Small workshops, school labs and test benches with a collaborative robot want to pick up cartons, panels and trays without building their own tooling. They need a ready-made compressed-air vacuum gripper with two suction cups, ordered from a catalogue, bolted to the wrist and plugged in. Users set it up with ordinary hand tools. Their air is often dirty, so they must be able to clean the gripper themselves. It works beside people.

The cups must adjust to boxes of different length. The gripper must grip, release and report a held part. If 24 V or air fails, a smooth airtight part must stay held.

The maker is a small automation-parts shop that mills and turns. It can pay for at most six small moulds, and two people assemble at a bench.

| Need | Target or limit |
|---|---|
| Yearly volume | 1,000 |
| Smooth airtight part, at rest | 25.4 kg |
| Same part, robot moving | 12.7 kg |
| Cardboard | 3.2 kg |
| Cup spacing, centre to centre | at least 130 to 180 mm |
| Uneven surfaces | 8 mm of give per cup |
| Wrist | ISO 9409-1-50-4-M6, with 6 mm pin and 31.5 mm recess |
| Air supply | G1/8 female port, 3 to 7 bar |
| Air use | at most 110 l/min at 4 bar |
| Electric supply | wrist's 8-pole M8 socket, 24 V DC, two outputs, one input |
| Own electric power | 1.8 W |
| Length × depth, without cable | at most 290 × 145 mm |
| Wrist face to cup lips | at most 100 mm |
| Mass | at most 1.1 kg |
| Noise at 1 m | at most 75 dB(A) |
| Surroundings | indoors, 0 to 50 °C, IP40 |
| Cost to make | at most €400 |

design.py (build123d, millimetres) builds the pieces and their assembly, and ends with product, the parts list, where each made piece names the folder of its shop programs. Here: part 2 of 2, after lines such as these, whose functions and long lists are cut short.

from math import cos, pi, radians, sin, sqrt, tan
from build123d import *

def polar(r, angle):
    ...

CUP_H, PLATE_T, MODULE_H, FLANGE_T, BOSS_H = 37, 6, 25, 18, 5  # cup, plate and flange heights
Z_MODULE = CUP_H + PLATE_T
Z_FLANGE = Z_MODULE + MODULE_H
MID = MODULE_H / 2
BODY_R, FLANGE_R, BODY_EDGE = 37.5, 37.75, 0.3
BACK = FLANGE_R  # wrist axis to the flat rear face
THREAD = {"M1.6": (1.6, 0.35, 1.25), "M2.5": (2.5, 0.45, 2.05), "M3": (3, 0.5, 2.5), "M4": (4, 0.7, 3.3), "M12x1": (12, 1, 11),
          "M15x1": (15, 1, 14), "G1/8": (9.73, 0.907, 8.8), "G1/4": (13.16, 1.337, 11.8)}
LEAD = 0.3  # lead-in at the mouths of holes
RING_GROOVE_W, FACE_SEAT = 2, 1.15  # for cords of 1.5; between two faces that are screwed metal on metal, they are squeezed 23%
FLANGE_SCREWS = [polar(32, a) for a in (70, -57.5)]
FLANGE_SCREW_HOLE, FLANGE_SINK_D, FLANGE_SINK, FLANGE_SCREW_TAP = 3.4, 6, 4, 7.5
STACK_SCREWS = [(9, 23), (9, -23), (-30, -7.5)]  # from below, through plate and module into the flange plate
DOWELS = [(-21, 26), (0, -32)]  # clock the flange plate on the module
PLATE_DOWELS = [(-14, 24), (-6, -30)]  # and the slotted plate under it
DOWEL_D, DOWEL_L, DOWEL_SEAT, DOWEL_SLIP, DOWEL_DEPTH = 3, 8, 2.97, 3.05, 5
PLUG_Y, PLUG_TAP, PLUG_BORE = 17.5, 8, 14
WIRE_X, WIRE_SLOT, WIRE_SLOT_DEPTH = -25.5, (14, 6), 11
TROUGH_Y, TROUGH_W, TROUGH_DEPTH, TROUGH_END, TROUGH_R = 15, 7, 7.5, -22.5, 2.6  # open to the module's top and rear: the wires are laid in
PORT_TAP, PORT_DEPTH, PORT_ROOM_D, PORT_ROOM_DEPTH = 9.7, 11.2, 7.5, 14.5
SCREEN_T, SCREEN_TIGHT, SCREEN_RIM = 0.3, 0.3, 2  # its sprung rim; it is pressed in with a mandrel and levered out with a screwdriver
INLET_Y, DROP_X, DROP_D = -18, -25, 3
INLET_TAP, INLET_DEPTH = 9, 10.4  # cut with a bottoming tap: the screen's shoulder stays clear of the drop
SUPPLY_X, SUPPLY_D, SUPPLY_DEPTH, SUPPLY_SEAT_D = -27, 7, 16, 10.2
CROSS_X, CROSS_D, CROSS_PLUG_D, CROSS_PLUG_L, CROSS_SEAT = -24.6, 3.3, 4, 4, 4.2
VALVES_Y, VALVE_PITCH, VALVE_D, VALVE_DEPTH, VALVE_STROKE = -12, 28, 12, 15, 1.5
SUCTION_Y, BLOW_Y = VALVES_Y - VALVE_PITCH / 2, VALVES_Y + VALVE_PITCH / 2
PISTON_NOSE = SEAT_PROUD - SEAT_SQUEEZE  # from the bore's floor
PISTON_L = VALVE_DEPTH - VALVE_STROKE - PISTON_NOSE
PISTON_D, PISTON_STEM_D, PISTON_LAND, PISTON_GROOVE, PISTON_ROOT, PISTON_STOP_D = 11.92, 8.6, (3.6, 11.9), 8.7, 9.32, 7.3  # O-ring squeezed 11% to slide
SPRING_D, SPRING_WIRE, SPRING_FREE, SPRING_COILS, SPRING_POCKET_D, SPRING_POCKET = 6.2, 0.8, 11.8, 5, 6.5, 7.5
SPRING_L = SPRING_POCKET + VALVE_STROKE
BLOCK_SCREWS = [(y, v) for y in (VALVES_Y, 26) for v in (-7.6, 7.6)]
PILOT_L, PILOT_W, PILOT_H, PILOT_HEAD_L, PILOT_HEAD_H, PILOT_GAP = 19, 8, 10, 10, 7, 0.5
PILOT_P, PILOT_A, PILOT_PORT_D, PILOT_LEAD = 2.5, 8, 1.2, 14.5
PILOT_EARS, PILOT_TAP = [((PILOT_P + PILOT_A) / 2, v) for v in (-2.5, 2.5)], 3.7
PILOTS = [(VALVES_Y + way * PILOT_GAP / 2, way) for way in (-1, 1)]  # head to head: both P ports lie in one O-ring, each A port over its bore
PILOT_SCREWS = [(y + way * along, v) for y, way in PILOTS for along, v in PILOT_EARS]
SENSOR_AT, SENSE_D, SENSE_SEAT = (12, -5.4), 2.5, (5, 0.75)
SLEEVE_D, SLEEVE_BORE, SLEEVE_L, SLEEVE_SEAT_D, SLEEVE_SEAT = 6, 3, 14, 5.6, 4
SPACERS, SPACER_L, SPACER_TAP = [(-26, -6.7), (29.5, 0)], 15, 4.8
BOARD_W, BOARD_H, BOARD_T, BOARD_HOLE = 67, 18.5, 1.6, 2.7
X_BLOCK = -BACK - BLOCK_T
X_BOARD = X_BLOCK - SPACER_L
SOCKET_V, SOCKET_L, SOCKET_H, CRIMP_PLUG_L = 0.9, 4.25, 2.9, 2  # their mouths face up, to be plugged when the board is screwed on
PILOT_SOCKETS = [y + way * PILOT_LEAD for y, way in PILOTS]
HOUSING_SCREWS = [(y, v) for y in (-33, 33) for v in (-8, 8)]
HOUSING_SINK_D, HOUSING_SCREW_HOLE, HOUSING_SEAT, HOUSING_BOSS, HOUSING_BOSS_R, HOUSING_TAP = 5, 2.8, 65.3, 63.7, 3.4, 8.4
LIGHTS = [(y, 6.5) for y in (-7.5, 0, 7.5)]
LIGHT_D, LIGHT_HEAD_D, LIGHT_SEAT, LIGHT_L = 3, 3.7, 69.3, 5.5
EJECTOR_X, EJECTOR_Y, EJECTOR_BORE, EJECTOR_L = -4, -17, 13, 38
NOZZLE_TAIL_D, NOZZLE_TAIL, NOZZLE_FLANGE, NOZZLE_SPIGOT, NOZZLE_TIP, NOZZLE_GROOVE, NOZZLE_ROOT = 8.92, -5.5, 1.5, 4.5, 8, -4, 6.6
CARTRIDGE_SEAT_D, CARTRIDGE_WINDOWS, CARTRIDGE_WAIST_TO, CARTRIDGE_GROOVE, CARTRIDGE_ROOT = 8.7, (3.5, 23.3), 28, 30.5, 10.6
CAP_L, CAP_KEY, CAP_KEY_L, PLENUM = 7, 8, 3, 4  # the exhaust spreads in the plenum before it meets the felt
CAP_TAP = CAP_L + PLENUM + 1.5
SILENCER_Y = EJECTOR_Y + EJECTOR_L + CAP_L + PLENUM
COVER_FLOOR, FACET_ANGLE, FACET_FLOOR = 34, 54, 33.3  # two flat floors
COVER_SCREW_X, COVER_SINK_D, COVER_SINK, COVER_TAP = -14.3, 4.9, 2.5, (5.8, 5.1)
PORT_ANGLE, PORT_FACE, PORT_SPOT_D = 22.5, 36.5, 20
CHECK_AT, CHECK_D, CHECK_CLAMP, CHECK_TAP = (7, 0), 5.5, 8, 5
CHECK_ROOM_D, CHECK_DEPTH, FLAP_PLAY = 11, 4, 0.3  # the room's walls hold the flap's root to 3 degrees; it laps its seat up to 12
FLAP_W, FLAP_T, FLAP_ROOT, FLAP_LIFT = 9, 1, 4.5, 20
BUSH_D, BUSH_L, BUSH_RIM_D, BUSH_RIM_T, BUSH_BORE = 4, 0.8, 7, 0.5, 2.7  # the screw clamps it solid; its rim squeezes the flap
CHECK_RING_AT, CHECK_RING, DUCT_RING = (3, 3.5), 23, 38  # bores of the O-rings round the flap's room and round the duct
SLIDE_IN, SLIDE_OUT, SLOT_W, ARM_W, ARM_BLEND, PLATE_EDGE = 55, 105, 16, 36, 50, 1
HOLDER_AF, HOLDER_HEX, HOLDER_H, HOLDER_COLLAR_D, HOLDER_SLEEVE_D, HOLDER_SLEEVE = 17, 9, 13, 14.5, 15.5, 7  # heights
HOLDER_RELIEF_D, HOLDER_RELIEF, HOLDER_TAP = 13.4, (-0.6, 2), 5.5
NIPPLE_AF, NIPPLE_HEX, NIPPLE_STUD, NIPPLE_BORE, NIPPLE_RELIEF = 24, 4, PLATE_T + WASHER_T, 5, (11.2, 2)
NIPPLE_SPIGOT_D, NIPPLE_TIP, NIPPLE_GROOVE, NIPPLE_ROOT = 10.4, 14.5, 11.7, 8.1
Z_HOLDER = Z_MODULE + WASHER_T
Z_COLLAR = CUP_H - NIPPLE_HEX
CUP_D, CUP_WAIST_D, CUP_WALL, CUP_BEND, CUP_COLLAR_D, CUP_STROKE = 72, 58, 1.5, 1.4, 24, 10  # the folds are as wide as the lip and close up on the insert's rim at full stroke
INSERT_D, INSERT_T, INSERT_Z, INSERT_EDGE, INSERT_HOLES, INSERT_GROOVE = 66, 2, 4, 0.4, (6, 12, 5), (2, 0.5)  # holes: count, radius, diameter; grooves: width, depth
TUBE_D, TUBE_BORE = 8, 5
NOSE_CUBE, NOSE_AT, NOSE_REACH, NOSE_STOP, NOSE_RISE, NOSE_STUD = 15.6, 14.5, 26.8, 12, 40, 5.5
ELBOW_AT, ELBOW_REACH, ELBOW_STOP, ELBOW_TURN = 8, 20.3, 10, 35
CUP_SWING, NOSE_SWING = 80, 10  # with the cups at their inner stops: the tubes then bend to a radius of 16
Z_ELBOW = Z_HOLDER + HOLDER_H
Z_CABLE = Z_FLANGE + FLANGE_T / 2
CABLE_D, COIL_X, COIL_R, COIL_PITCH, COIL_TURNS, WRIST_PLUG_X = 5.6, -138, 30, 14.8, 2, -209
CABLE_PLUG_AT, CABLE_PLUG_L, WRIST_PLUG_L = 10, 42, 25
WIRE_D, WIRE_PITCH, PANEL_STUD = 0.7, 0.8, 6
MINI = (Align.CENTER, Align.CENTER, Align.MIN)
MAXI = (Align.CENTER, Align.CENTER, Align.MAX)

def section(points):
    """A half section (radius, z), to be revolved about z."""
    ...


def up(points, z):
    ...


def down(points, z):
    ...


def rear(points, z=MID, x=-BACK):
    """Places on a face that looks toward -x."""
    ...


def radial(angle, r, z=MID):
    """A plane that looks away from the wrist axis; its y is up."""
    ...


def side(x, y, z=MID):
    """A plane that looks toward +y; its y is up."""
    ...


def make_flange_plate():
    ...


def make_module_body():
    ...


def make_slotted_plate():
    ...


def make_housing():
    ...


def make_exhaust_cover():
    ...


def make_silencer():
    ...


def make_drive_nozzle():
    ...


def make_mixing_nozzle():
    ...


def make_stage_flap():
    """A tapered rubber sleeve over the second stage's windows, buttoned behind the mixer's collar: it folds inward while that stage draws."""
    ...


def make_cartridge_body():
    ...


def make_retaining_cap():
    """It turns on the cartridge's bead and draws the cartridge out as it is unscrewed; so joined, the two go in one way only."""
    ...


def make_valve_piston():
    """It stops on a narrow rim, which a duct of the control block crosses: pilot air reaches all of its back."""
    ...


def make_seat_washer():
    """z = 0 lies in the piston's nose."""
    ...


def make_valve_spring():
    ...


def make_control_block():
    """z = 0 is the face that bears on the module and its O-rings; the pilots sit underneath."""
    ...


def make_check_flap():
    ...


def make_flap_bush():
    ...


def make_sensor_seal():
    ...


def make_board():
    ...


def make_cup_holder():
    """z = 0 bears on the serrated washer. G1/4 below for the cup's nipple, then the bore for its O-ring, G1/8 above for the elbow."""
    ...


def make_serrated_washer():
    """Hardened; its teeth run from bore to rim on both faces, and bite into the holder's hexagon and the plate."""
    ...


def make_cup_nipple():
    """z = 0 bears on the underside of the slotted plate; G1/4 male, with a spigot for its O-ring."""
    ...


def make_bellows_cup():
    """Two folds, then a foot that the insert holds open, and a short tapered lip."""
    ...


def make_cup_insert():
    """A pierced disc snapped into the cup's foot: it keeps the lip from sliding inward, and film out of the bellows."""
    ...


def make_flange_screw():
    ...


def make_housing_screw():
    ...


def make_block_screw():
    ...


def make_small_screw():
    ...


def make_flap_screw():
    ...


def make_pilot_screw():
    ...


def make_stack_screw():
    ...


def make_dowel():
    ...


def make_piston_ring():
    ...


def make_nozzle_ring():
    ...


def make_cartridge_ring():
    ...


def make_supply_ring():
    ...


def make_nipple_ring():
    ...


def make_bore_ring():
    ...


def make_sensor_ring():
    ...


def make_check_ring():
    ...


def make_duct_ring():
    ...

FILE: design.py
def make_port_screen():
    bore = THREAD["G1/8"][2]
    r = (bore + SCREEN_TIGHT) / 2
    with BuildPart() as cup:  # the mesh is drawn as a few holes
        revolve(section([(0, 0), (r - 0.4, 0), (r, 0.4), (r, SCREEN_RIM), (r - SCREEN_T, SCREEN_RIM), (r - SCREEN_T, 0.55), (r - 0.55, SCREEN_T), (0, SCREEN_T)]), Axis.Z)
        with Locations(*[p for p in HexLocations(0.95, 7, 7).local_locations if p.position.length < bore / 2 - 1.4]):
            Hole(0.75)
    return cup.part


def make_channel_plug():
    with BuildPart() as plug:  # a ribbed sleeve that slides in and is anchored by driving its ball home, drawn as spread; sleeve and ball are one shape
        Cylinder(CROSS_PLUG_D / 2 + 0.04, CROSS_PLUG_L, align=MINI)
        chamfer(plug.edges().group_by(Axis.Z)[0], LEAD)
        with Locations((0, 0, CROSS_PLUG_L)):
            Cylinder(1.3, 0.6, align=MAXI, mode=Mode.SUBTRACT)
    return plug.part


def make_board_spacer():
    with BuildPart() as spacer:
        with BuildSketch():
            RegularPolygon(2.25, 6, major_radius=False)
        extrude(amount=SPACER_L)
        Cylinder(1.25, 4, align=MAXI)
        with Locations((0, 0, SPACER_L)):
            Cylinder(1.25, 6, align=MAXI, mode=Mode.SUBTRACT)
    return spacer.part


def make_pilot_valve():
    """z = 0 is its port face, the valve lies below. It is drawn with P open to A; otherwise A vents through the coil's end."""
    with BuildPart() as valve:
        Box(PILOT_HEAD_L, PILOT_W, PILOT_HEAD_H, align=(Align.MIN, Align.CENTER, Align.MAX))
        with Locations((PILOT_HEAD_L, 0, 0)):
            Box(PILOT_L - PILOT_HEAD_L, PILOT_W, PILOT_H, align=(Align.MIN, Align.CENTER, Align.MAX))
        with Locations(*PILOT_EARS):
            Hole(0.9)
        with Locations((PILOT_A, 0), (PILOT_P, 0)):
            Cylinder(PILOT_PORT_D / 2, 4, align=MAXI, mode=Mode.SUBTRACT)
        with Locations(((PILOT_A + PILOT_P) / 2, 0, -3)):
            Box(PILOT_A - PILOT_P, 1, 1, mode=Mode.SUBTRACT)
    return valve.part


def make_vacuum_sensor():
    with BuildPart() as sensor:
        Box(7.5, 7.5, 4.2, align=MINI)
        Box(10.2, 4.3, 0.3, align=MINI)
        Cylinder(1.65, 9.7, align=MINI)
        with Locations((0, 0, 9.7)):
            Cylinder(0.8, 6, align=MAXI, mode=Mode.SUBTRACT)
    return sensor.part


def board_socket(poles):
    """JST SH side-entry header, with its key; z runs to its mouth, and its -y side lies on the board."""
    with BuildPart() as socket:
        Box(poles + 2, SOCKET_H, SOCKET_L, align=MINI)
        with Locations((0, 0, 1.25)):
            Box(poles + 0.6, 1.9, SOCKET_L, align=MINI, mode=Mode.SUBTRACT)
            with Locations((0, 0.95)):
                Box(0.6, 0.6, SOCKET_L - 1.25, align=MINI)
    return socket.part


def crimp_plug(poles):
    with BuildPart() as plug:
        with Locations((0, 0, 1.25)):
            Box(poles + 0.62, 1.92, SOCKET_L - 1.25, align=MINI)
            with Locations((0, 0.95)):
                Box(0.7, 0.7, SOCKET_L, align=MINI, mode=Mode.SUBTRACT)
        with Locations((0, 0, SOCKET_L)):
            Box(poles + 1, 2.8, CRIMP_PLUG_L, align=MINI)
    return plug.part


def make_harness_socket():
    return board_socket(8)


def make_harness_plug():
    return crimp_plug(8)


def make_pilot_socket():
    return board_socket(2)


def make_pilot_plug():
    return crimp_plug(2)


def make_light_pipe():
    with BuildPart() as pipe:  # its crush ribs aren't drawn
        Cylinder(LIGHT_HEAD_D / 2, 0.7, align=MINI)
        fillet(pipe.edges().group_by(Axis.Z)[-1], 0.3)
        Cylinder(LIGHT_D / 2, LIGHT_L, align=MAXI)
        chamfer(pipe.edges().group_by(Axis.Z)[0], LEAD)
    return pipe.part


def make_panel_plug():
    """M12 x 1 A-coded; its eight pins and key aren't drawn"""
    crests = [p for k in range(6) for p in ((6, 3.6 + k), (5.45, 4.1 + k))]
    with BuildPart() as plug:
        with BuildSketch():
            RegularPolygon(8, 6, major_radius=False, rotation=90)
        extrude(amount=1.7)
        Cylinder(8.9, 4, mode=Mode.INTERSECT)
        revolve(section([(0, -PANEL_STUD), (5.5, -PANEL_STUD), (6, 0.5 - PANEL_STUD), (6, 1.7), (7, 1.7), (6, 3), *crests, (6, 9.6), (6, 16), (4.2, 16), (4.2, 8), (0, 8)]), Axis.Z)
    return plug.part


def make_cable_nut():
    with BuildPart() as nut:
        revolve(section([(6, 0), (6.8, 0), (7.25, 0.5), (7.25, 9), (6.8, 9.5), (4.6, 9.5), (4.6, 8), (6, 8)]), Axis.Z)
    return nut.part


def make_cable_plug():
    with BuildPart() as plug:
        revolve(section([(0, -2), (4.1, -2), (4.1, 6), (5.5, 6), (5.5, 7.9), (4.5, 7.9), (4.5, 9.6), (6.2, 9.6), (6.2, 11), (7.3, 11.4), (7.3, 25), (5.2, 29.5), (4.1, 29.5),
                         (4.1, 38), (4.7, 38.4), (3, CABLE_PLUG_L), (0, CABLE_PLUG_L)]), Axis.Z)
        with Locations((0, 6.4 + 2, 21), (0, -6.4 - 2, 21)):
            Box(16, 4, 20, mode=Mode.SUBTRACT)
    return plug.part


def make_wrist_plug():
    """M8 x 1 angled, eight sockets; it points up, and the cable leaves along +x."""
    with BuildPart() as plug:
        with BuildSketch(Plane.XY.offset(-4.2)):
            Circle(4.7)
            Polygon((0, -4.7), (10, -4.7), (10, -4.2), (WRIST_PLUG_L, -4.1), (WRIST_PLUG_L, 4.1), (10, 4.2), (10, 4.7), (0, 4.7), align=None)
        extrude(amount=8.4)
        with BuildSketch(Plane.YZ.offset(-6)):
            RectangleRounded(9.6, 8.4, 3)
        extrude(amount=WRIST_PLUG_L + 6, mode=Mode.INTERSECT)
        revolve(section([(0, 0), (4.6, 0), (4.6, 8), (3, 8), (3, 9.1), (3.7, 9.1), (3.7, 10.5), (2.7, 10.5), (2.7, 16), (0, 16)]), Axis.Z)
        with Locations((0, 0, 16), *up([polar(1.7, 360 / 7 * k) for k in range(7)], 16)):
            Cylinder(0.35, 3, align=MAXI, mode=Mode.SUBTRACT)
    return plug.part


def make_wrist_nut():
    with BuildPart() as nut:
        revolve(section([(3.1, 8.1), (4.6, 8.1), (5, 8.5), (5, 15.6), (4.6, 16), (3.9, 16), (3.9, 9), (3.1, 9)]), Axis.Z)
        with PolarLocations(5.1, 24):
            with Locations((0, 0, 13)):
                Box(0.5, 0.5, 7, rotation=(0, 0, 45), mode=Mode.SUBTRACT)
    return nut.part


def make_nose_stud():
    """G1/8 stud of the metal swivel elbow."""
    r = THREAD["G1/8"][0] / 2
    with BuildPart() as stud:
        with BuildSketch():
            RegularPolygon(8.5, 6, major_radius=False)
        extrude(amount=12, both=True)
        revolve(section([(3, -NOSE_STUD), (r - 0.6, -NOSE_STUD), (r, 0.6 - NOSE_STUD), (r, 0), (8, 0), (8, 1), (9, 1.3), (9.7, 2.2), (9.7, 4.3), (9, 5.2), (8, 5.5), (6.5, 5.5), (6.5, NOSE_AT - NOSE_CUBE / 2), (4.5, NOSE_AT - NOSE_CUBE / 2), (4.5, 10.5), (3, 10.5)]),
                Axis.Z, mode=Mode.INTERSECT)
    return stud.part


def make_nose_elbow():
    with BuildPart() as elbow:
        with Locations((-0.7, 0, NOSE_AT)):
            Box(NOSE_CUBE + 1.4, NOSE_CUBE + 1, NOSE_CUBE)
            Sphere(11.6, mode=Mode.INTERSECT)
        with BuildSketch(Plane.XY.offset(NOSE_AT)):
            Polygon((0, 0), (NOSE_REACH, 0), (NOSE_REACH, 6.2), (NOSE_REACH - 0.7, 6.9), (NOSE_REACH - 1.8, 6.9), (NOSE_REACH - 1.8, 6), (NOSE_REACH - 2.5, 6), (NOSE_REACH - 2.5, 6.9), (0, 6.9), align=None)
        revolve(axis=Axis((0, 0, NOSE_AT), (1, 0, 0)))
        with Locations(Plane.YZ * Pos(0, NOSE_AT, NOSE_REACH)):
            Cylinder(TUBE_D / 2, NOSE_REACH - NOSE_STOP, align=MAXI, mode=Mode.SUBTRACT)
            Cylinder(TUBE_BORE / 2, NOSE_REACH, align=MAXI, mode=Mode.SUBTRACT)
        Cylinder(4.52, 10.5, align=MINI, mode=Mode.SUBTRACT)
        Cylinder(3, NOSE_AT + 3, align=MINI, mode=Mode.SUBTRACT)
    return elbow.part


def make_elbow_stem():
    """G1/8 stem of the black push-in elbow; its inner hexagon is drawn round"""
    r = THREAD["G1/8"][0] / 2
    with BuildPart() as stem:
        revolve(section([(0, -5), (r - 0.6, -5), (r, -4.4), (r, 0), (5.75, 0), (5.75, 2), (5.25, 2.5), (3.2, 2.5), (3.2, 5), (0, 5)]), Axis.Z)
        Hole(2.3)
    return stem.part


def make_cup_elbow():
    with BuildPart() as elbow:
        with Locations((0, 0, ELBOW_AT)):
            Sphere(4.42)
            Cylinder(4.4, ELBOW_AT - 2.5, align=MAXI)
        with BuildSketch(Plane.XY.offset(ELBOW_AT)):
            Polygon((0, 0), (ELBOW_REACH, 0), (ELBOW_REACH, 5.6), (ELBOW_REACH - 1.3, 5.6), (ELBOW_REACH - 1.3, 4.8), (17.6, 4.8), (17.6, 5.9), (10, 5.9), (5.5, 4.3), (0, 4.3), align=None)
        revolve(axis=Axis((0, 0, ELBOW_AT), (1, 0, 0)))
        with Locations(Plane.YZ * Pos(0, ELBOW_AT, ELBOW_REACH)):
            Cylinder(TUBE_D / 2, ELBOW_REACH - ELBOW_STOP, align=MAXI, mode=Mode.SUBTRACT)
            Cylinder(2.2, ELBOW_REACH, align=MAXI, mode=Mode.SUBTRACT)
        Cylinder(3.22, 5, align=MINI, mode=Mode.SUBTRACT)
        Cylinder(2.3, ELBOW_AT + 2.4, align=MINI, mode=Mode.SUBTRACT)
    return elbow.part


def nose_port(way):
    """way is 1 on the +y side, -1 on the other."""
    return radial(way * PORT_ANGLE, PORT_FACE, Z_MODULE + MID)


def nose_elbow_at(way):
    return nose_port(way).location * Rot(0, 0, 90 - way * (90 - NOSE_RISE))


def cup_elbow_at(way):
    return Location((0, way * SLIDE_OUT, Z_ELBOW), (0, 0, way * (ELBOW_TURN - 90)))


def tube(way):
    a, b = [(nose_elbow_at(way) * Pos(x, 0, NOSE_AT)).position for x in (NOSE_STOP, NOSE_REACH)]
    c, d = [(cup_elbow_at(way) * Pos(x, 0, ELBOW_AT)).position for x in (ELBOW_REACH, ELBOW_STOP)]
    pull = (c - b).length / 3
    with BuildPart() as hose:
        with BuildLine() as way_of_tube:
            Line(a, b)
            Bezier(b, b + (b - a).normalized() * 1.15 * pull, c - (d - c).normalized() * 1.15 * pull, c)
            Line(c, d)
        with BuildSketch(Plane(a, z_dir=b - a)):
            Circle(TUBE_D / 2)
            Circle(TUBE_BORE / 2, mode=Mode.SUBTRACT)
        sweep(path=way_of_tube.line)
    return hose.part


def make_far_tube():
    return tube(1)


def make_near_tube():
    return tube(-1)


if __name__ == "__main__":
    SIDES = (1, -1)
    module, flange = Pos(0, 0, Z_MODULE), Pos(0, 0, Z_FLANGE)
    z_mid, z_flap, x_seat = Z_MODULE + MID, Z_FLANGE - CHECK_DEPTH, VALVE_DEPTH - BACK
    ejector = side(EJECTOR_X, EJECTOR_Y, z_mid).location
    valves = rear([(SUCTION_Y, 0), (BLOW_Y, 0)], z_mid, x_seat)
    inlet, panel = rear([(INLET_Y, 0), (PLUG_Y, 0)], Z_CABLE)
    wrist_plug = Pos(WRIST_PLUG_X, PLUG_Y - COIL_TURNS * COIL_PITCH, Z_CABLE)
    cups = [Pos(0, way * SLIDE_OUT, 0) for way in SIDES]

    def upright(x, y=0, v=0):
        """In the housing: a piece's x along y, its y up, its z toward the module."""
        return Plane((x, y, z_mid + v), x_dir=(0, 1, 0), z_dir=(1, 0, 0)).location

    def socket_at(y):
        return Plane((X_BOARD + SOCKET_H / 2, y, z_mid + SOCKET_V), x_dir=(0, -1, 0), z_dir=(0, 0, 1)).location

    pilots = [upright(X_BLOCK, y) * Rot(0, 0, 90 - 90 * way) for y, way in PILOTS]
    bore_ring, supply_ring = make_bore_ring(), make_supply_ring()
    piston, seat_washer, spring, piston_ring = make_valve_piston(), make_seat_washer(), make_valve_spring(), make_piston_ring()
    holder, washer, nipple, bellows, insert, nipple_ring = make_cup_holder(), make_serrated_washer(), make_cup_nipple(), make_bellows_cup(), make_cup_insert(), make_nipple_ring()
    nose_stud, nose_elbow, elbow_stem, cup_elbow, port_screen = make_nose_stud(), make_nose_elbow(), make_elbow_stem(), make_cup_elbow(), make_port_screen()
    pilot, pilot_socket, pilot_plug, spacer, light_pipe, dowel = make_pilot_valve(), make_pilot_socket(), make_pilot_plug(), make_board_spacer(), make_light_pipe(), make_dowel()
    flange_screw, stack_screw, housing_screw, block_screw = make_flange_screw(), make_stack_screw(), make_housing_screw(), make_block_screw()
    small_screw, pilot_screw = make_small_screw(), make_pilot_screw()

    assembly = Compound(children=[
        module * make_module_body(),  # Module body-1
        flange * make_flange_plate(),  # Flange plate-1
        Pos(0, 0, CUP_H) * make_slotted_plate(),  # Slotted plate-1
        *[p * flange_screw for p in up(FLANGE_SCREWS, Z_FLANGE + FLANGE_T - FLANGE_SINK)],  # Flange screw
        *[p * stack_screw for p in down(STACK_SCREWS, CUP_H + 0.12)],  # Stack screw
        *[p * dowel for p in up(DOWELS, Z_FLANGE - DOWEL_L / 2) + up(PLATE_DOWELS, Z_MODULE - DOWEL_L / 2)],  # Dowel
        inlet * Pos(0, 0, -INLET_DEPTH) * port_screen,  # Inlet screen-1
        radial(-90, BODY_R - CROSS_SEAT, z_mid).location * Pos(CROSS_X, 0) * make_channel_plug(),  # Channel plug-1
        Pos(SUPPLY_X, INLET_Y, Z_FLANGE - FACE_SEAT / 2) * supply_ring,  # Supply ring-1
        Pos(*CHECK_RING_AT, Z_FLANGE - FACE_SEAT / 2) * make_check_ring(),  # Check ring-1
        Pos(0, 0, Z_FLANGE - FACE_SEAT / 2) * make_duct_ring(),  # Duct ring-1
        Pos(*CHECK_AT, z_flap) * make_check_flap(),  # Check flap-1
        Pos(CHECK_AT[0], CHECK_CLAMP, z_flap) * make_flap_bush(),  # Flap bush-1
        Pos(CHECK_AT[0], CHECK_CLAMP, z_flap + BUSH_L + BUSH_RIM_T) * make_flap_screw(),  # Flap screw-1
        ejector * make_cartridge_body(),  # Cartridge body-1
        ejector * make_drive_nozzle(),  # Drive nozzle-1
        ejector * make_mixing_nozzle(),  # Mixing nozzle-1
        ejector * make_stage_flap(),  # Stage flap-1
        ejector * Pos(0, 0, CARTRIDGE_GROOVE + RING_GROOVE_W / 2) * make_cartridge_ring(),  # Cartridge ring-1
        ejector * Pos(0, 0, NOZZLE_GROOVE + RING_GROOVE_W / 2) * make_nozzle_ring(),  # Nozzle ring-1
        ejector * Pos(0, 0, EJECTOR_L) * make_retaining_cap(),  # Retaining cap-1
        side(EJECTOR_X, SILENCER_Y, z_mid).location * make_silencer(),  # Silencer-1
        module * make_exhaust_cover(),  # Exhaust cover-1
        *[module * p.location * small_screw for p in (side(COVER_SCREW_X, BODY_R - COVER_SINK), radial(FACET_ANGLE, BODY_R - COVER_SINK))],  # Cover screw
        *[p * Pos(0, 0, PISTON_NOSE) * piston for p in valves],  # Valve piston
        *[p * Pos(0, 0, PISTON_NOSE) * seat_washer for p in valves],  # Seat washer
        *[p * Pos(0, 0, PISTON_NOSE + PISTON_GROOVE + RING_GROOVE_W / 2) * piston_ring for p in valves],  # Piston ring
        *[p * Pos(0, 0, PISTON_NOSE + PISTON_L - SPRING_POCKET) * spring for p in valves],  # Valve spring
        *[upright(FACE_SEAT / 2 - BACK, y) * bore_ring for y in (SUCTION_Y, BLOW_Y)],  # Bore ring
        upright(FACE_SEAT / 2 - BACK, VALVES_Y) * supply_ring,  # Supply ring-2
        upright(SENSE_SEAT[1] / 2 - BACK, *SENSOR_AT) * make_sensor_ring(),  # Sensor ring-1
        upright(-BACK) * make_control_block(),  # Control block-1
        *[p * block_screw for p in rear(BLOCK_SCREWS, z_mid, X_BLOCK)],  # Block screw
        pilots[0] * pilot,  # Suction pilot-1
        pilots[1] * pilot,  # Blow-off pilot-1
        *[p * pilot_screw for p in rear(PILOT_SCREWS, z_mid, X_BLOCK - PILOT_HEAD_H)],  # Pilot screw
        *[p * spacer for p in rear(SPACERS, z_mid, X_BLOCK)],  # Board spacer
        upright(X_BLOCK + SLEEVE_SEAT - SLEEVE_L, *SENSOR_AT) * make_sensor_seal(),  # Sensor seal-1
        upright(X_BOARD - BOARD_T) * make_board(),  # Board-1
        upright(X_BOARD, *SENSOR_AT) * make_vacuum_sensor(),  # Vacuum sensor-1
        socket_at(TROUGH_Y) * make_harness_socket(),  # Harness socket-1
        socket_at(TROUGH_Y) * make_harness_plug(),  # Harness plug-1
        *[socket_at(y) * pilot_socket for y in PILOT_SOCKETS],  # Pilot socket
        *[socket_at(y) * pilot_plug for y in PILOT_SOCKETS],  # Pilot plug
        *[p * small_screw for p in rear(SPACERS, z_mid, X_BOARD - BOARD_T)],  # Board screw
        rear([(0, 0)], z_mid)[0] * make_housing(),  # Housing-1
        *[p * light_pipe for p in rear(LIGHTS, z_mid, -LIGHT_SEAT)],  # Light pipe
        *[p * housing_screw for p in rear(HOUSING_SCREWS, z_mid, -HOUSING_SEAT)],  # Housing screw
        panel * make_panel_plug(),  # Panel plug-1
        panel * Pos(0, 0, CABLE_PLUG_AT) * make_cable_plug(),  # Cable plug-1
        panel * Pos(0, 0, CABLE_PLUG_AT) * make_cable_nut(),  # Cable nut-1
        wrist_plug * make_wrist_plug(),  # Wrist plug-1
        wrist_plug * make_wrist_nut(),  # Wrist nut-1
        *[nose_port(way).location * Pos(0, 0, -PORT_DEPTH) * port_screen for way in SIDES],  # Port screen
        *[nose_port(way).location * nose_stud for way in SIDES],  # Nose stud
        *[nose_elbow_at(way) * nose_elbow for way in SIDES],  # Nose elbow
        *[p * Pos(0, 0, Z_MODULE) * washer for p in cups],  # Serrated washer
        *[p * Pos(0, 0, Z_HOLDER) * holder for p in cups],  # Cup holder
        *[p * Pos(0, 0, CUP_H + NIPPLE_GROOVE + RING_GROOVE_W / 2) * nipple_ring for p in cups],  # Nipple ring
        *[p * Pos(0, 0, CUP_H) * nipple for p in cups],  # Cup nipple
        *[p * bellows for p in cups],  # Bellows cup
        *[p * Pos(0, 0, INSERT_Z) * insert for p in cups],  # Cup insert
        *[p * Pos(0, 0, Z_ELBOW) * elbow_stem for p in cups],  # Elbow stem
        *[cup_elbow_at(way) * cup_elbow for way in SIDES],  # Cup elbow
        make_far_tube(),  # Far tube-1
        make_near_tube(),  # Near tube-1
    ])

    def made(folder, material, finish, **more):
        return {"folder": folder, "material": material, "finish": finish, **more}

    def bought(name, finish=None, material=None, grams=None, **more):
        return {"bought": name, **{k: v for k, v in (("finish", finish), ("material", material), ("grams", grams)) if v}, **more}

    def thread(size, male, start, end):
        return {"male": male, "d": THREAD[size][0], "pitch": THREAD[size][1], "from": start if isinstance(start, list) else [0, 0, start], "to": end if isinstance(end, list) else [0, 0, end]}

    def copies(name, count):
        return [f"{name}-{k + 1}" for k in range(count)]

    def put(names, way, travel):
        return {"put": names if isinstance(names, list) else [names], "from": list(way), "travel": travel}

    def lead(d, finish, *points):
        return {"d": d, "finish": finish, "through": [["module", list(p), list(way)] for p, way in points]}

    UP, DOWN, REAR, FRONT, FAR, NEAR = (0, 0, 1), (0, 0, -1), (-1, 0, 0), (1, 0, 0), (0, 1, 0), (0, -1, 0)
    ALU, NBR, POM, BRASS = "aluminium 6061-T6", "rubber NBR", "acetal (POM)", "brass C360"
    NAMES = {1: "far", -1: "near"}
    NOSE_UNIT, CUP_UNIT = "push-in swivel elbow G1/8 with sealing ring, for 8 mm tube, nickel-plated brass", "push-in swivel elbow G1/8 with sealing ring, for 8 mm tube"
    M12_UNIT, M8_UNIT = "M12 A-coded 8-pole cable connector 30 V 2 A, moulded on the cordset", "M8 8-pole angled cable connector 30 V 1.5 A, moulded on the cordset"

    # Supply: 24 V DC, 1.8 W (75 mA) with both pilots on, and up to 100 mA more for the part-present output. It comes from the wrist's M8 socket
    #   through the coiled cable, the panel plug and eight wires to the board, all pin for pin, as Universal Robots wires its tool socket:
    #   1 white and 2 brown spare, 3 green part present, 4 yellow C/Q, 5 grey 24 V, 6 pink blow off, 7 blue suck (both outputs set to PNP), 8 red 0 V.
    # Rail 24 V (behind a resettable fuse, a reverse diode and a 53 V clamp): IO-Link transceiver, short-circuit-proof part-present driver,
    #   and both pilots (0.5 W each), each on its own low-side switch with freewheel diode and a two-wire lead.
    # Rail 5 V, 30 mA, from the board's 80 V regulator behind its RC filter: microcontroller with its crystal, NFC tag, three LEDs and the vacuum sensor, all on the board.
    # There is no stop button. Without power the suction valve opens and blow-off shuts, so the load stays on; without air the check flap keeps the vacuum.
    coil = [((COIL_X - COIL_R * sin(t), PLUG_Y - COIL_PITCH * k / 8, Z_CABLE + COIL_R * (1 - cos(t))), (-cos(t), -COIL_PITCH / (2 * pi * COIL_R) * (0 < k < 8 * COIL_TURNS), sin(t)))
            for k in range(8 * COIL_TURNS + 1) for t in [radians(45 * k)]]
    # The panel plug's wires are drawn out through the flange plate's slot on the bench, and drop into the module's open trough as the plate goes on.
    # They and the pilots' leads have 10 mm of slack, to be plugged from above; they are drawn without it
    x_crimp, z_crimp, bend = X_BOARD + SOCKET_H / 2, z_mid + SOCKET_V + SOCKET_L + CRIMP_PLUG_L, 3.1 * WIRE_D
    z_wire = z_crimp + bend
    cables = [lead(CABLE_D, "black rubber", ((-BACK - CABLE_PLUG_AT - CABLE_PLUG_L, PLUG_Y, Z_CABLE), REAR), *coil, ((WRIST_PLUG_X + WRIST_PLUG_L, wrist_plug.position.Y, Z_CABLE), REAR))]
    for k, colour in enumerate(("white", "brown", "green", "yellow", "grey", "pink", "blue", "red")):
        y, y_plug = [middle + (3.5 - k) * WIRE_PITCH for middle in (TROUGH_Y, PLUG_Y)]
        cables.append(lead(WIRE_D, f"{colour} plastic", ((PANEL_STUD - BACK, y_plug, Z_CABLE), FRONT), ((WIRE_X - bend, y_plug, Z_CABLE), FRONT), ((WIRE_X, y_plug, Z_CABLE - bend), DOWN),
                           ((WIRE_X, y, z_wire + bend), DOWN), ((WIRE_X - bend, y, z_wire), REAR), ((x_crimp + bend, y, z_wire), REAR), ((x_crimp, y, z_crimp), DOWN)))
    for y in PILOT_SOCKETS:
        for dy, colour in ((0.5, "red"), (-0.5, "black")):
            cables.append(lead(WIRE_D, f"{colour} plastic", ((X_BLOCK - 3, y + dy, z_mid + PILOT_W / 2), UP), ((X_BLOCK - 3, y + dy, z_crimp), UP), ((X_BLOCK - 3 - bend, y + dy, z_wire), REAR),
                               ((x_crimp + bend, y + dy, z_wire), REAR), ((x_crimp, y + dy, z_crimp), DOWN)))

    # Pilot air and a spring keep each piston shut; when its pilot vents, the supply lifts it by the ring round the seat washer.
    # The suction pilot vents when it has no current, the blow-off pilot when it has.
    spring_rate = 70000 * SPRING_WIRE ** 4 / (8 * (SPRING_D - SPRING_WIRE) ** 3 * SPRING_COILS)
    piston_area, spring_force = pi / 4 * VALVE_D ** 2, spring_rate * (SPRING_FREE - SPRING_POCKET)
    bodies, joints, stops, springs, cup_steps = {"module": []}, [], [], [], []
    for n, (name, y) in enumerate((("suction", SUCTION_Y), ("blow-off", BLOW_Y)), 1):
        bodies[f"{name} piston"] = [f"Valve piston-{n}", f"Seat washer-{n}", f"Piston ring-{n}"]
        joints.append({"name": f"{name} valve", "type": "slide", "on": "module", "moves": f"{name} piston", "at": [x_seat - PISTON_L / 2, y, z_mid], "axis": REAR, "range": [0, VALVE_STROKE]})
        stops += [{"joint": f"{name} valve", "at": 0, "between": [f"Seat washer-{n}", "Module body-1"]},
                  {"joint": f"{name} valve", "at": VALVE_STROKE, "between": [f"Valve piston-{n}", "Control block-1"]}]
        springs.append({"copy": f"Valve spring-{n}", "from": [f"{name} piston", [SPRING_L - BACK, y, z_mid]], "to": ["module", [-BACK, y, z_mid]]})

    for n, way in enumerate(SIDES, 1):
        name, y, out = NAMES[way], way * SLIDE_OUT, tuple(nose_port(way).z_dir)
        bodies[f"{name} holder"] = [f"{piece}-{n}" for piece in ("Cup holder", "Serrated washer", "Cup nipple", "Nipple ring", "Elbow stem", "Bellows cup")]
        bodies[f"{name} lip"] = [f"Cup insert-{n}"]
        bodies[f"{name} cup elbow"] = [f"Cup elbow-{n}"]
        bodies[f"{name} nose elbow"] = [f"Nose elbow-{n}"]
        joints += [
            # A cup slides with its holder slackened, and is clamped at 8 N m; that half turn is no joint here
            {"name": f"{name} slide", "type": "slide", "on": "module", "moves": f"{name} holder", "at": [0, y, Z_MODULE], "axis": [0, -way, 0], "range": [0, SLIDE_OUT - SLIDE_IN],
             "after": {f"{name} cup swivel": CUP_SWING}, "holds_by": [f"Serrated washer-{n}", "Slotted plate-1"]},
            {"name": f"{name} bellows", "type": "slide", "on": f"{name} holder", "moves": f"{name} lip", "at": [0, y, INSERT_Z], "axis": UP, "range": [0, CUP_STROKE], "holds_by": "load"},
            # Both elbows swivel freely in their studs; only the tube and the neighbouring pieces limit them
            {"name": f"{name} cup swivel", "type": "hinge", "on": f"{name} holder", "moves": f"{name} cup elbow", "at": [0, y, Z_ELBOW], "axis": [0, 0, way],
             "holds_by": [f"Elbow stem-{n}", f"Cup elbow-{n}"]},
            {"name": f"{name} nose swivel", "type": "hinge", "on": "module", "moves": f"{name} nose elbow", "at": tuple(nose_port(way).origin), "axis": [way * v for v in out], "range": [-40, 60],
             "holds_by": [f"Nose stud-{n}", f"Nose elbow-{n}"]}]
        stops += [{"joint": f"{name} slide", "at": at, "between": [f"Cup holder-{n}", "Slotted plate-1"]} for at in (0, SLIDE_OUT - SLIDE_IN)]
        springs.append({"copy": f"Bellows cup-{n}", "from": [f"{name} holder", [0, y, Z_COLLAR]], "to": [f"{name} lip", [0, y, INSERT_Z]]})
        cup_steps += [
            put(f"Port screen-{n}", out, 15), put([f"Nose stud-{n}", f"Nose elbow-{n}"], out, 15),
            {"group": f"{name} cup", "steps": [{"put": [f"Cup nipple-{n}"]}, put(f"Nipple ring-{n}", UP, 6), put(f"Bellows cup-{n}", DOWN, 15), put(f"Cup insert-{n}", DOWN, 15)]},
            {"group": f"{name} clamp", "steps": [{"put": [f"Cup holder-{n}"]}, put(f"Serrated washer-{n}", DOWN, 12)]},
            put(f"@{name} clamp", UP, 15), put(f"@{name} cup", DOWN, 20), put([f"Elbow stem-{n}", f"Cup elbow-{n}"], UP, 12),
            {"put": [f"{name.capitalize()} tube-1"], "in_place": "threaded"}]  # bent by hand and pushed into both collets

    product = {
        "name": "Two-cup vacuum gripper",
        "yearly": 1000,
        "pieces": {
            "Module body": made("module_body", ALU, "aluminium", threads=[thread("M15x1", False, [EJECTOR_X, SILENCER_Y, MID], [EJECTOR_X, SILENCER_Y - CAP_TAP, MID])]),
            "Flange plate": made("flange_plate", ALU, "black anodised"),
            "Slotted plate": made("slotted_plate", ALU, "aluminium"),
            "Housing": made("housing", "PC-ABS", "#a0a3a4 plastic"),
            "Exhaust cover": made("exhaust_cover", "PA12", "#6e6c69 plastic"),
            "Silencer": made("silencer", "felt", "white felt"),
            "Cartridge body": made("cartridge_body", POM, "black plastic"),
            "Drive nozzle": made("drive_nozzle", BRASS, "brass"),
            "Mixing nozzle": made("mixing_nozzle", POM, "white plastic"),
            "Stage flap": made("stage_flap", "silicone", "black rubber"),
            "Retaining cap": made("retaining_cap", POM, "black plastic", threads=[thread("M15x1", True, 0, CAP_L)]),
            "Valve piston": made("valve_piston", POM, "white plastic"),
            "Seat washer": made("seat_washer", NBR, "black rubber"),
            "Valve spring": made("valve_spring", "stainless steel 304", "stainless steel"),
            "Control block": made("control_block", ALU, "aluminium"),
            "Check flap": made("check_flap", NBR, "black rubber"),
            "Flap bush": made("flap_bush", BRASS, "brass"),
            "Sensor seal": made("sensor_seal", NBR, "black rubber"),
            "Board": made("board", "FR4", "green plastic"),
            "Cup holder": made("cup_holder", BRASS, "nickel", threads=[thread("G1/4", False, -HOLDER_SLEEVE, HOLDER_RELIEF[0])]),
            "Serrated washer": made("serrated_washer", "steel C45", "zinc steel"),
            "Cup nipple": made("cup_nipple", ALU, "aluminium", threads=[thread("G1/4", True, NIPPLE_RELIEF[1], NIPPLE_STUD)]),
            "Bellows cup": made("bellows_cup", "TPE", "#238a34 rubber"),
            "Cup insert": made("cup_insert", "PA6", "#238a34 plastic"),
            "Flange screw": bought("ISO4762 M3x20", "blackened steel"),
            "Stack screw": bought("ISO10642 M4x40", "stainless steel"),
            "Housing screw": bought("ISO4762 M2.5x35", "stainless steel"),
            "Block screw": bought("ISO4762 M2.5x12", "stainless steel"),
            "Cover screw": bought("ISO4762 M2.5x6", "zinc steel"),
            "Board screw": bought("ISO4762 M2.5x6", "zinc steel"),
            "Flap screw": bought("ISO4762 M2.5x5", "stainless steel"),
            "Pilot screw": bought("ISO4762 M1.6x10", "stainless steel"),
            "Dowel": bought("ISO2338 3x8"),
            "Piston ring": bought("ORING 9.2x1.5", material=NBR),
            "Nozzle ring": bought("ORING 6.5x1.5", material=NBR),
            "Cartridge ring": bought("ORING 10.5x1.5", material=NBR),
            "Supply ring": bought("ORING 7x1.5", material=NBR),
            "Nipple ring": bought("ORING 8x1.5", material=NBR),
            "Bore ring": bought("ORING 13x1.5", material=NBR),
            "Sensor ring": bought("ORING 3x1", material=NBR),
            "Check ring": bought(f"ORING {CHECK_RING}x1.5", material=NBR),
            "Duct ring": bought(f"ORING {DUCT_RING}x1.5", material=NBR),
            "Channel plug": bought("ball-type expansion sealing plug 4 x 4", "aluminium", ALU, 0.2),
            "Inlet screen": bought("press-in mesh filter cup for G1/8", "stainless steel", "stainless steel 304", 0.2, flexible=True),
            "Port screen": bought("press-in mesh filter cup for G1/8", "stainless steel", "stainless steel 304", 0.2, flexible=True),
            "Board spacer": bought("hexagon spacer M2.5 x 15, male-female", "nickel", BRASS, 2, threads=[thread("M2.5", True, 0, -4), thread("M2.5", False, SPACER_L, SPACER_L - 6)]),
            "Suction pilot": bought("3/2 solenoid pilot valve 8 mm, normally closed, 24 V 0.5 W, with flange seal", "black plastic", "PBT-GF30", 5),
            "Blow-off pilot": bought("3/2 solenoid pilot valve 8 mm, normally open, 24 V 0.5 W, with flange seal", "black plastic", "PBT-GF30", 5),
            "Vacuum sensor": bought("pressure sensor MPXHZ6115AC6U, 15 to 115 kPa absolute, 5 V", "black plastic", "PPS-GF40", 0.5),
            "Harness socket": bought("JST SH header SM08B-SRSS-TB, 50 V 1 A", "white plastic", "PA6", 0.2),
            "Harness plug": bought("JST SH crimp plug SHR-08V-S, 50 V 1 A", "white plastic", "PA6", 0.1),
            "Pilot socket": bought("JST SH header SM02B-SRSS-TB, 50 V 1 A", "white plastic", "PA6", 0.1),
            "Pilot plug": bought("JST SH crimp plug SHR-02V-S, 50 V 1 A", "white plastic", "PA6", 0.1),
            "Light pipe": bought("press-in light pipe 3 mm with crush ribs", "clear", "PC", 0.1),
            "Panel plug": bought("M12 A-coded 8-pole panel connector 30 V 2 A", "nickel", BRASS, 10, threads=[thread("M12x1", True, 0, -PANEL_STUD), thread("M12x1", True, 9.6, 16)]),
            "Cable plug": bought(M12_UNIT, "black plastic", "TPU", 8),
            "Cable nut": bought(M12_UNIT, "nickel", BRASS, 4, threads=[thread("M12x1", False, 0, 8)]),
            "Wrist plug": bought(M8_UNIT, "black plastic", "TPU", 4),
            "Wrist nut": bought(M8_UNIT, "nickel", BRASS, 2),
            "Nose stud": bought(NOSE_UNIT, "nickel", BRASS, 12, threads=[thread("G1/8", True, 0, -NOSE_STUD)]),
            "Nose elbow": bought(NOSE_UNIT, "nickel", BRASS, 22),
            "Elbow stem": bought(CUP_UNIT, "nickel", BRASS, 4, threads=[thread("G1/8", True, 0, -5)]),
            "Cup elbow": bought(CUP_UNIT, "black plastic", "PBT-GF30", 3),
            "Far tube": bought("soft polyurethane hose 8 x 5, bend radius 15, clear, 86 long", "clear", "TPU", 3, flexible=True, tube=TUBE_D),
            "Near tube": bought("soft polyurethane hose 8 x 5, bend radius 15, clear, 86 long", "clear", "TPU", 3, flexible=True, tube=TUBE_D)},
        "bodies": bodies,
        # Every screw has a locking patch: 0.1 N m on housing, cover and pilots, 0.5 on the other M2.5, 1.2 on M3, 2.5 on M4; the patches aren't listed
        # The crimp plugs hold by their friction lock and come out by hand
        "joins": [*[[c, "Module body-1", "press"] for c in [*copies("Dowel", 4), *copies("Port screen", 2), "Channel plug-1"]],
                  ["Inlet screen-1", "Flange plate-1", "press"],
                  ["Drive nozzle-1", "Mixing nozzle-1", "press"], ["Stage flap-1", "Mixing nozzle-1", "snap"], ["Mixing nozzle-1", "Cartridge body-1", "press"],
                  ["Retaining cap-1", "Cartridge body-1", "snap"],
                  *[[f"Seat washer-{n}", f"Valve piston-{n}", "snap"] for n in (1, 2)],
                  *[[f"Bellows cup-{n}", f"Cup nipple-{n}", "snap"] for n in (1, 2)],
                  *[[c, "Housing-1", "press"] for c in copies("Light pipe", 3)],
                  *[[c, "Board-1", "solder"] for c in ["Vacuum sensor-1", "Harness socket-1", *copies("Pilot socket", 2)]],
                  ["Harness plug-1", "Harness socket-1", "press"], *[[f"Pilot plug-{n}", f"Pilot socket-{n}", "press"] for n in (1, 2)]],
        "joints": joints,
        "drives": [{"joint": f"{name} valve", "by": ["Module body-1", f"Valve piston-{n}"], "rated": round(0.3 * piston_area - spring_force), "peak": round(0.7 * piston_area - spring_force), "speed": 150}
                   for n, name in enumerate(("suction", "blow-off"), 1)],
        "stops": stops,
        "springs": springs,
        "limbs": [{"name": "check valve", "of": "Check flap-1", "box": [[-FLAP_W, -FLAP_W, -1], [FLAP_W, FLAP_ROOT, 2]], "at": [CHECK_AT[0], FLAP_ROOT, z_flap + FLAP_T], "axis": REAR, "range": [0, FLAP_LIFT]}],
        "slings": [[f"{NAMES[way].capitalize()} tube-1", f"{NAMES[way]} nose elbow", f"{NAMES[way]} cup elbow"] for way in SIDES],
        "cables": cables,
        "order": [
            {"put": ["Module body-1"]}, put("Channel plug-1", NEAR, 8), put(["Dowel-1", "Dowel-2"], UP, 10), put(["Dowel-3", "Dowel-4"], DOWN, 10),
            {"group": "first stage", "steps": [{"put": ["Mixing nozzle-1"]}, put("Drive nozzle-1", NEAR, 12), put("Nozzle ring-1", NEAR, 6), put("Stage flap-1", FAR, 15)]},
            {"group": "cartridge", "steps": [{"put": ["Cartridge body-1"]}, put("Cartridge ring-1", FAR, 16), put("Retaining cap-1", FAR, 8), put("@first stage", NEAR, 20)]},
            put("@cartridge", FAR, 65), put("Silencer-1", FAR, 15), put("Exhaust cover-1", FAR, 20),
            put("Cover screw-1", FAR, 12), put("Cover screw-2", (*polar(1, FACET_ANGLE), 0), 12),
            *[{"group": f"piston {n}", "steps": [{"put": [f"Valve piston-{n}"]}, put(f"Seat washer-{n}", FRONT, 5), put(f"Piston ring-{n}", REAR, 8)]} for n in (1, 2)],
            put("@piston 1", REAR, 20), put("@piston 2", REAR, 20), put(copies("Valve spring", 2), REAR, 12),
            put([*copies("Bore ring", 2), "Supply ring-2", "Sensor ring-1"], REAR, 8), put("Control block-1", REAR, 12), put(copies("Block screw", 4), REAR, 15),
            put(copies("Board spacer", 2), REAR, 10), put(["Suction pilot-1", "Blow-off pilot-1"], REAR, 18), put(copies("Pilot screw", 4), REAR, 15), put("Sensor seal-1", REAR, 10),
            {"group": "board", "steps": [{"put": ["Board-1"]}, put(["Vacuum sensor-1", "Harness socket-1", *copies("Pilot socket", 2)], FRONT, 8)]},
            put("@board", REAR, 15), put(copies("Board screw", 2), REAR, 10), put(copies("Pilot plug", 2), UP, 10),
            put("Check flap-1", UP, 8), put("Flap bush-1", UP, 8), put("Flap screw-1", UP, 12), put(["Check ring-1", "Duct ring-1", "Supply ring-1"], UP, 8),
            {"group": "flange", "steps": [{"put": ["Flange plate-1"]}, put("Inlet screen-1", REAR, 15), put("Panel plug-1", REAR, 12)]},
            put("@flange", UP, 12), put(copies("Flange screw", 2), UP, 30), put("Harness plug-1", UP, 10),
            {"group": "housing", "steps": [{"put": ["Housing-1"]}, put(copies("Light pipe", 3), REAR, 10)]},
            put("@housing", REAR, 35), put(copies("Housing screw", 4), REAR, 42),
            put("Slotted plate-1", DOWN, 12), put(copies("Stack screw", 3), DOWN, 45),
            *cup_steps,
            put(["Cable plug-1", "Cable nut-1"], REAR, 15), put(["Wrist plug-1", "Wrist nut-1"], DOWN, 15)],
        "show": [{"move": {"suction valve": VALVE_STROKE, "check valve": FLAP_LIFT}, "light": True, "seconds": 0.4},
                 {"move": {"far bellows": CUP_STROKE, "near bellows": CUP_STROKE}, "seconds": 0.8},
                 {"move": {"suction valve": 0, "check valve": 0}, "seconds": 0.6},
                 {"move": {"blow-off valve": VALVE_STROKE, "far bellows": 0, "near bellows": 0}, "seconds": 0.7},
                 {"move": {"blow-off valve": 0}, "seconds": 0.3},
                 {"move": {f"{s} {j}": v for s in NAMES.values() for j, v in (("slide", SLIDE_OUT - SLIDE_IN), ("cup swivel", CUP_SWING), ("nose swivel", NOSE_SWING))}, "seconds": 1.8},
                 {"move": {f"{s} {j}": 0 for s in NAMES.values() for j in ("slide", "cup swivel", "nose swivel")}, "seconds": 1.6}],
        "tools": [{"on": f"Bellows cup-{n}", "at": [0, way * SLIDE_OUT, 0], "payload_kg": 12.7} for n, way in enumerate(SIDES, 1)],
        "carries": [{"on": copies("Bellows cup", 2), "newtons": 250}],
        "stands": False,
        "mounted": ["Flange plate-1"],  # four M6 x 55 bolts and a 6 mm pin, which come in the box, pass through the whole stack
        "part_of": "collaborative robot",
        "spec": {"grams": 1000, "volts": 24, "watts": 1.8, "ip": 40,
                 "flows": [{"of": "air", "bar": 7, "in": [-BACK + 1, INLET_Y, Z_CABLE], "out": [EJECTOR_X, SILENCER_Y - 1, z_mid], "open": {"suction valve": VALVE_STROKE}, "shut": {"suction valve": 0}, "bore": 1.2},
                           {"of": "air", "bar": 7, "in": [-BACK + 1, INLET_Y, Z_CABLE], "out": [0, SLIDE_OUT, 1.5], "open": {"blow-off valve": VALVE_STROKE}, "shut": {"blow-off valve": 0}, "bore": 1},
                           {"of": "air", "bar": 0.85, "in": [0, -SLIDE_OUT, 1.5], "out": [EJECTOR_X, SILENCER_Y - 1, z_mid], "open": {"check valve": FLAP_LIFT}, "bore": 0.8}],
                 "mates": [["Flange plate-1", "PCD 50"], ["Flange plate-1", "G1/8"]]},
    }
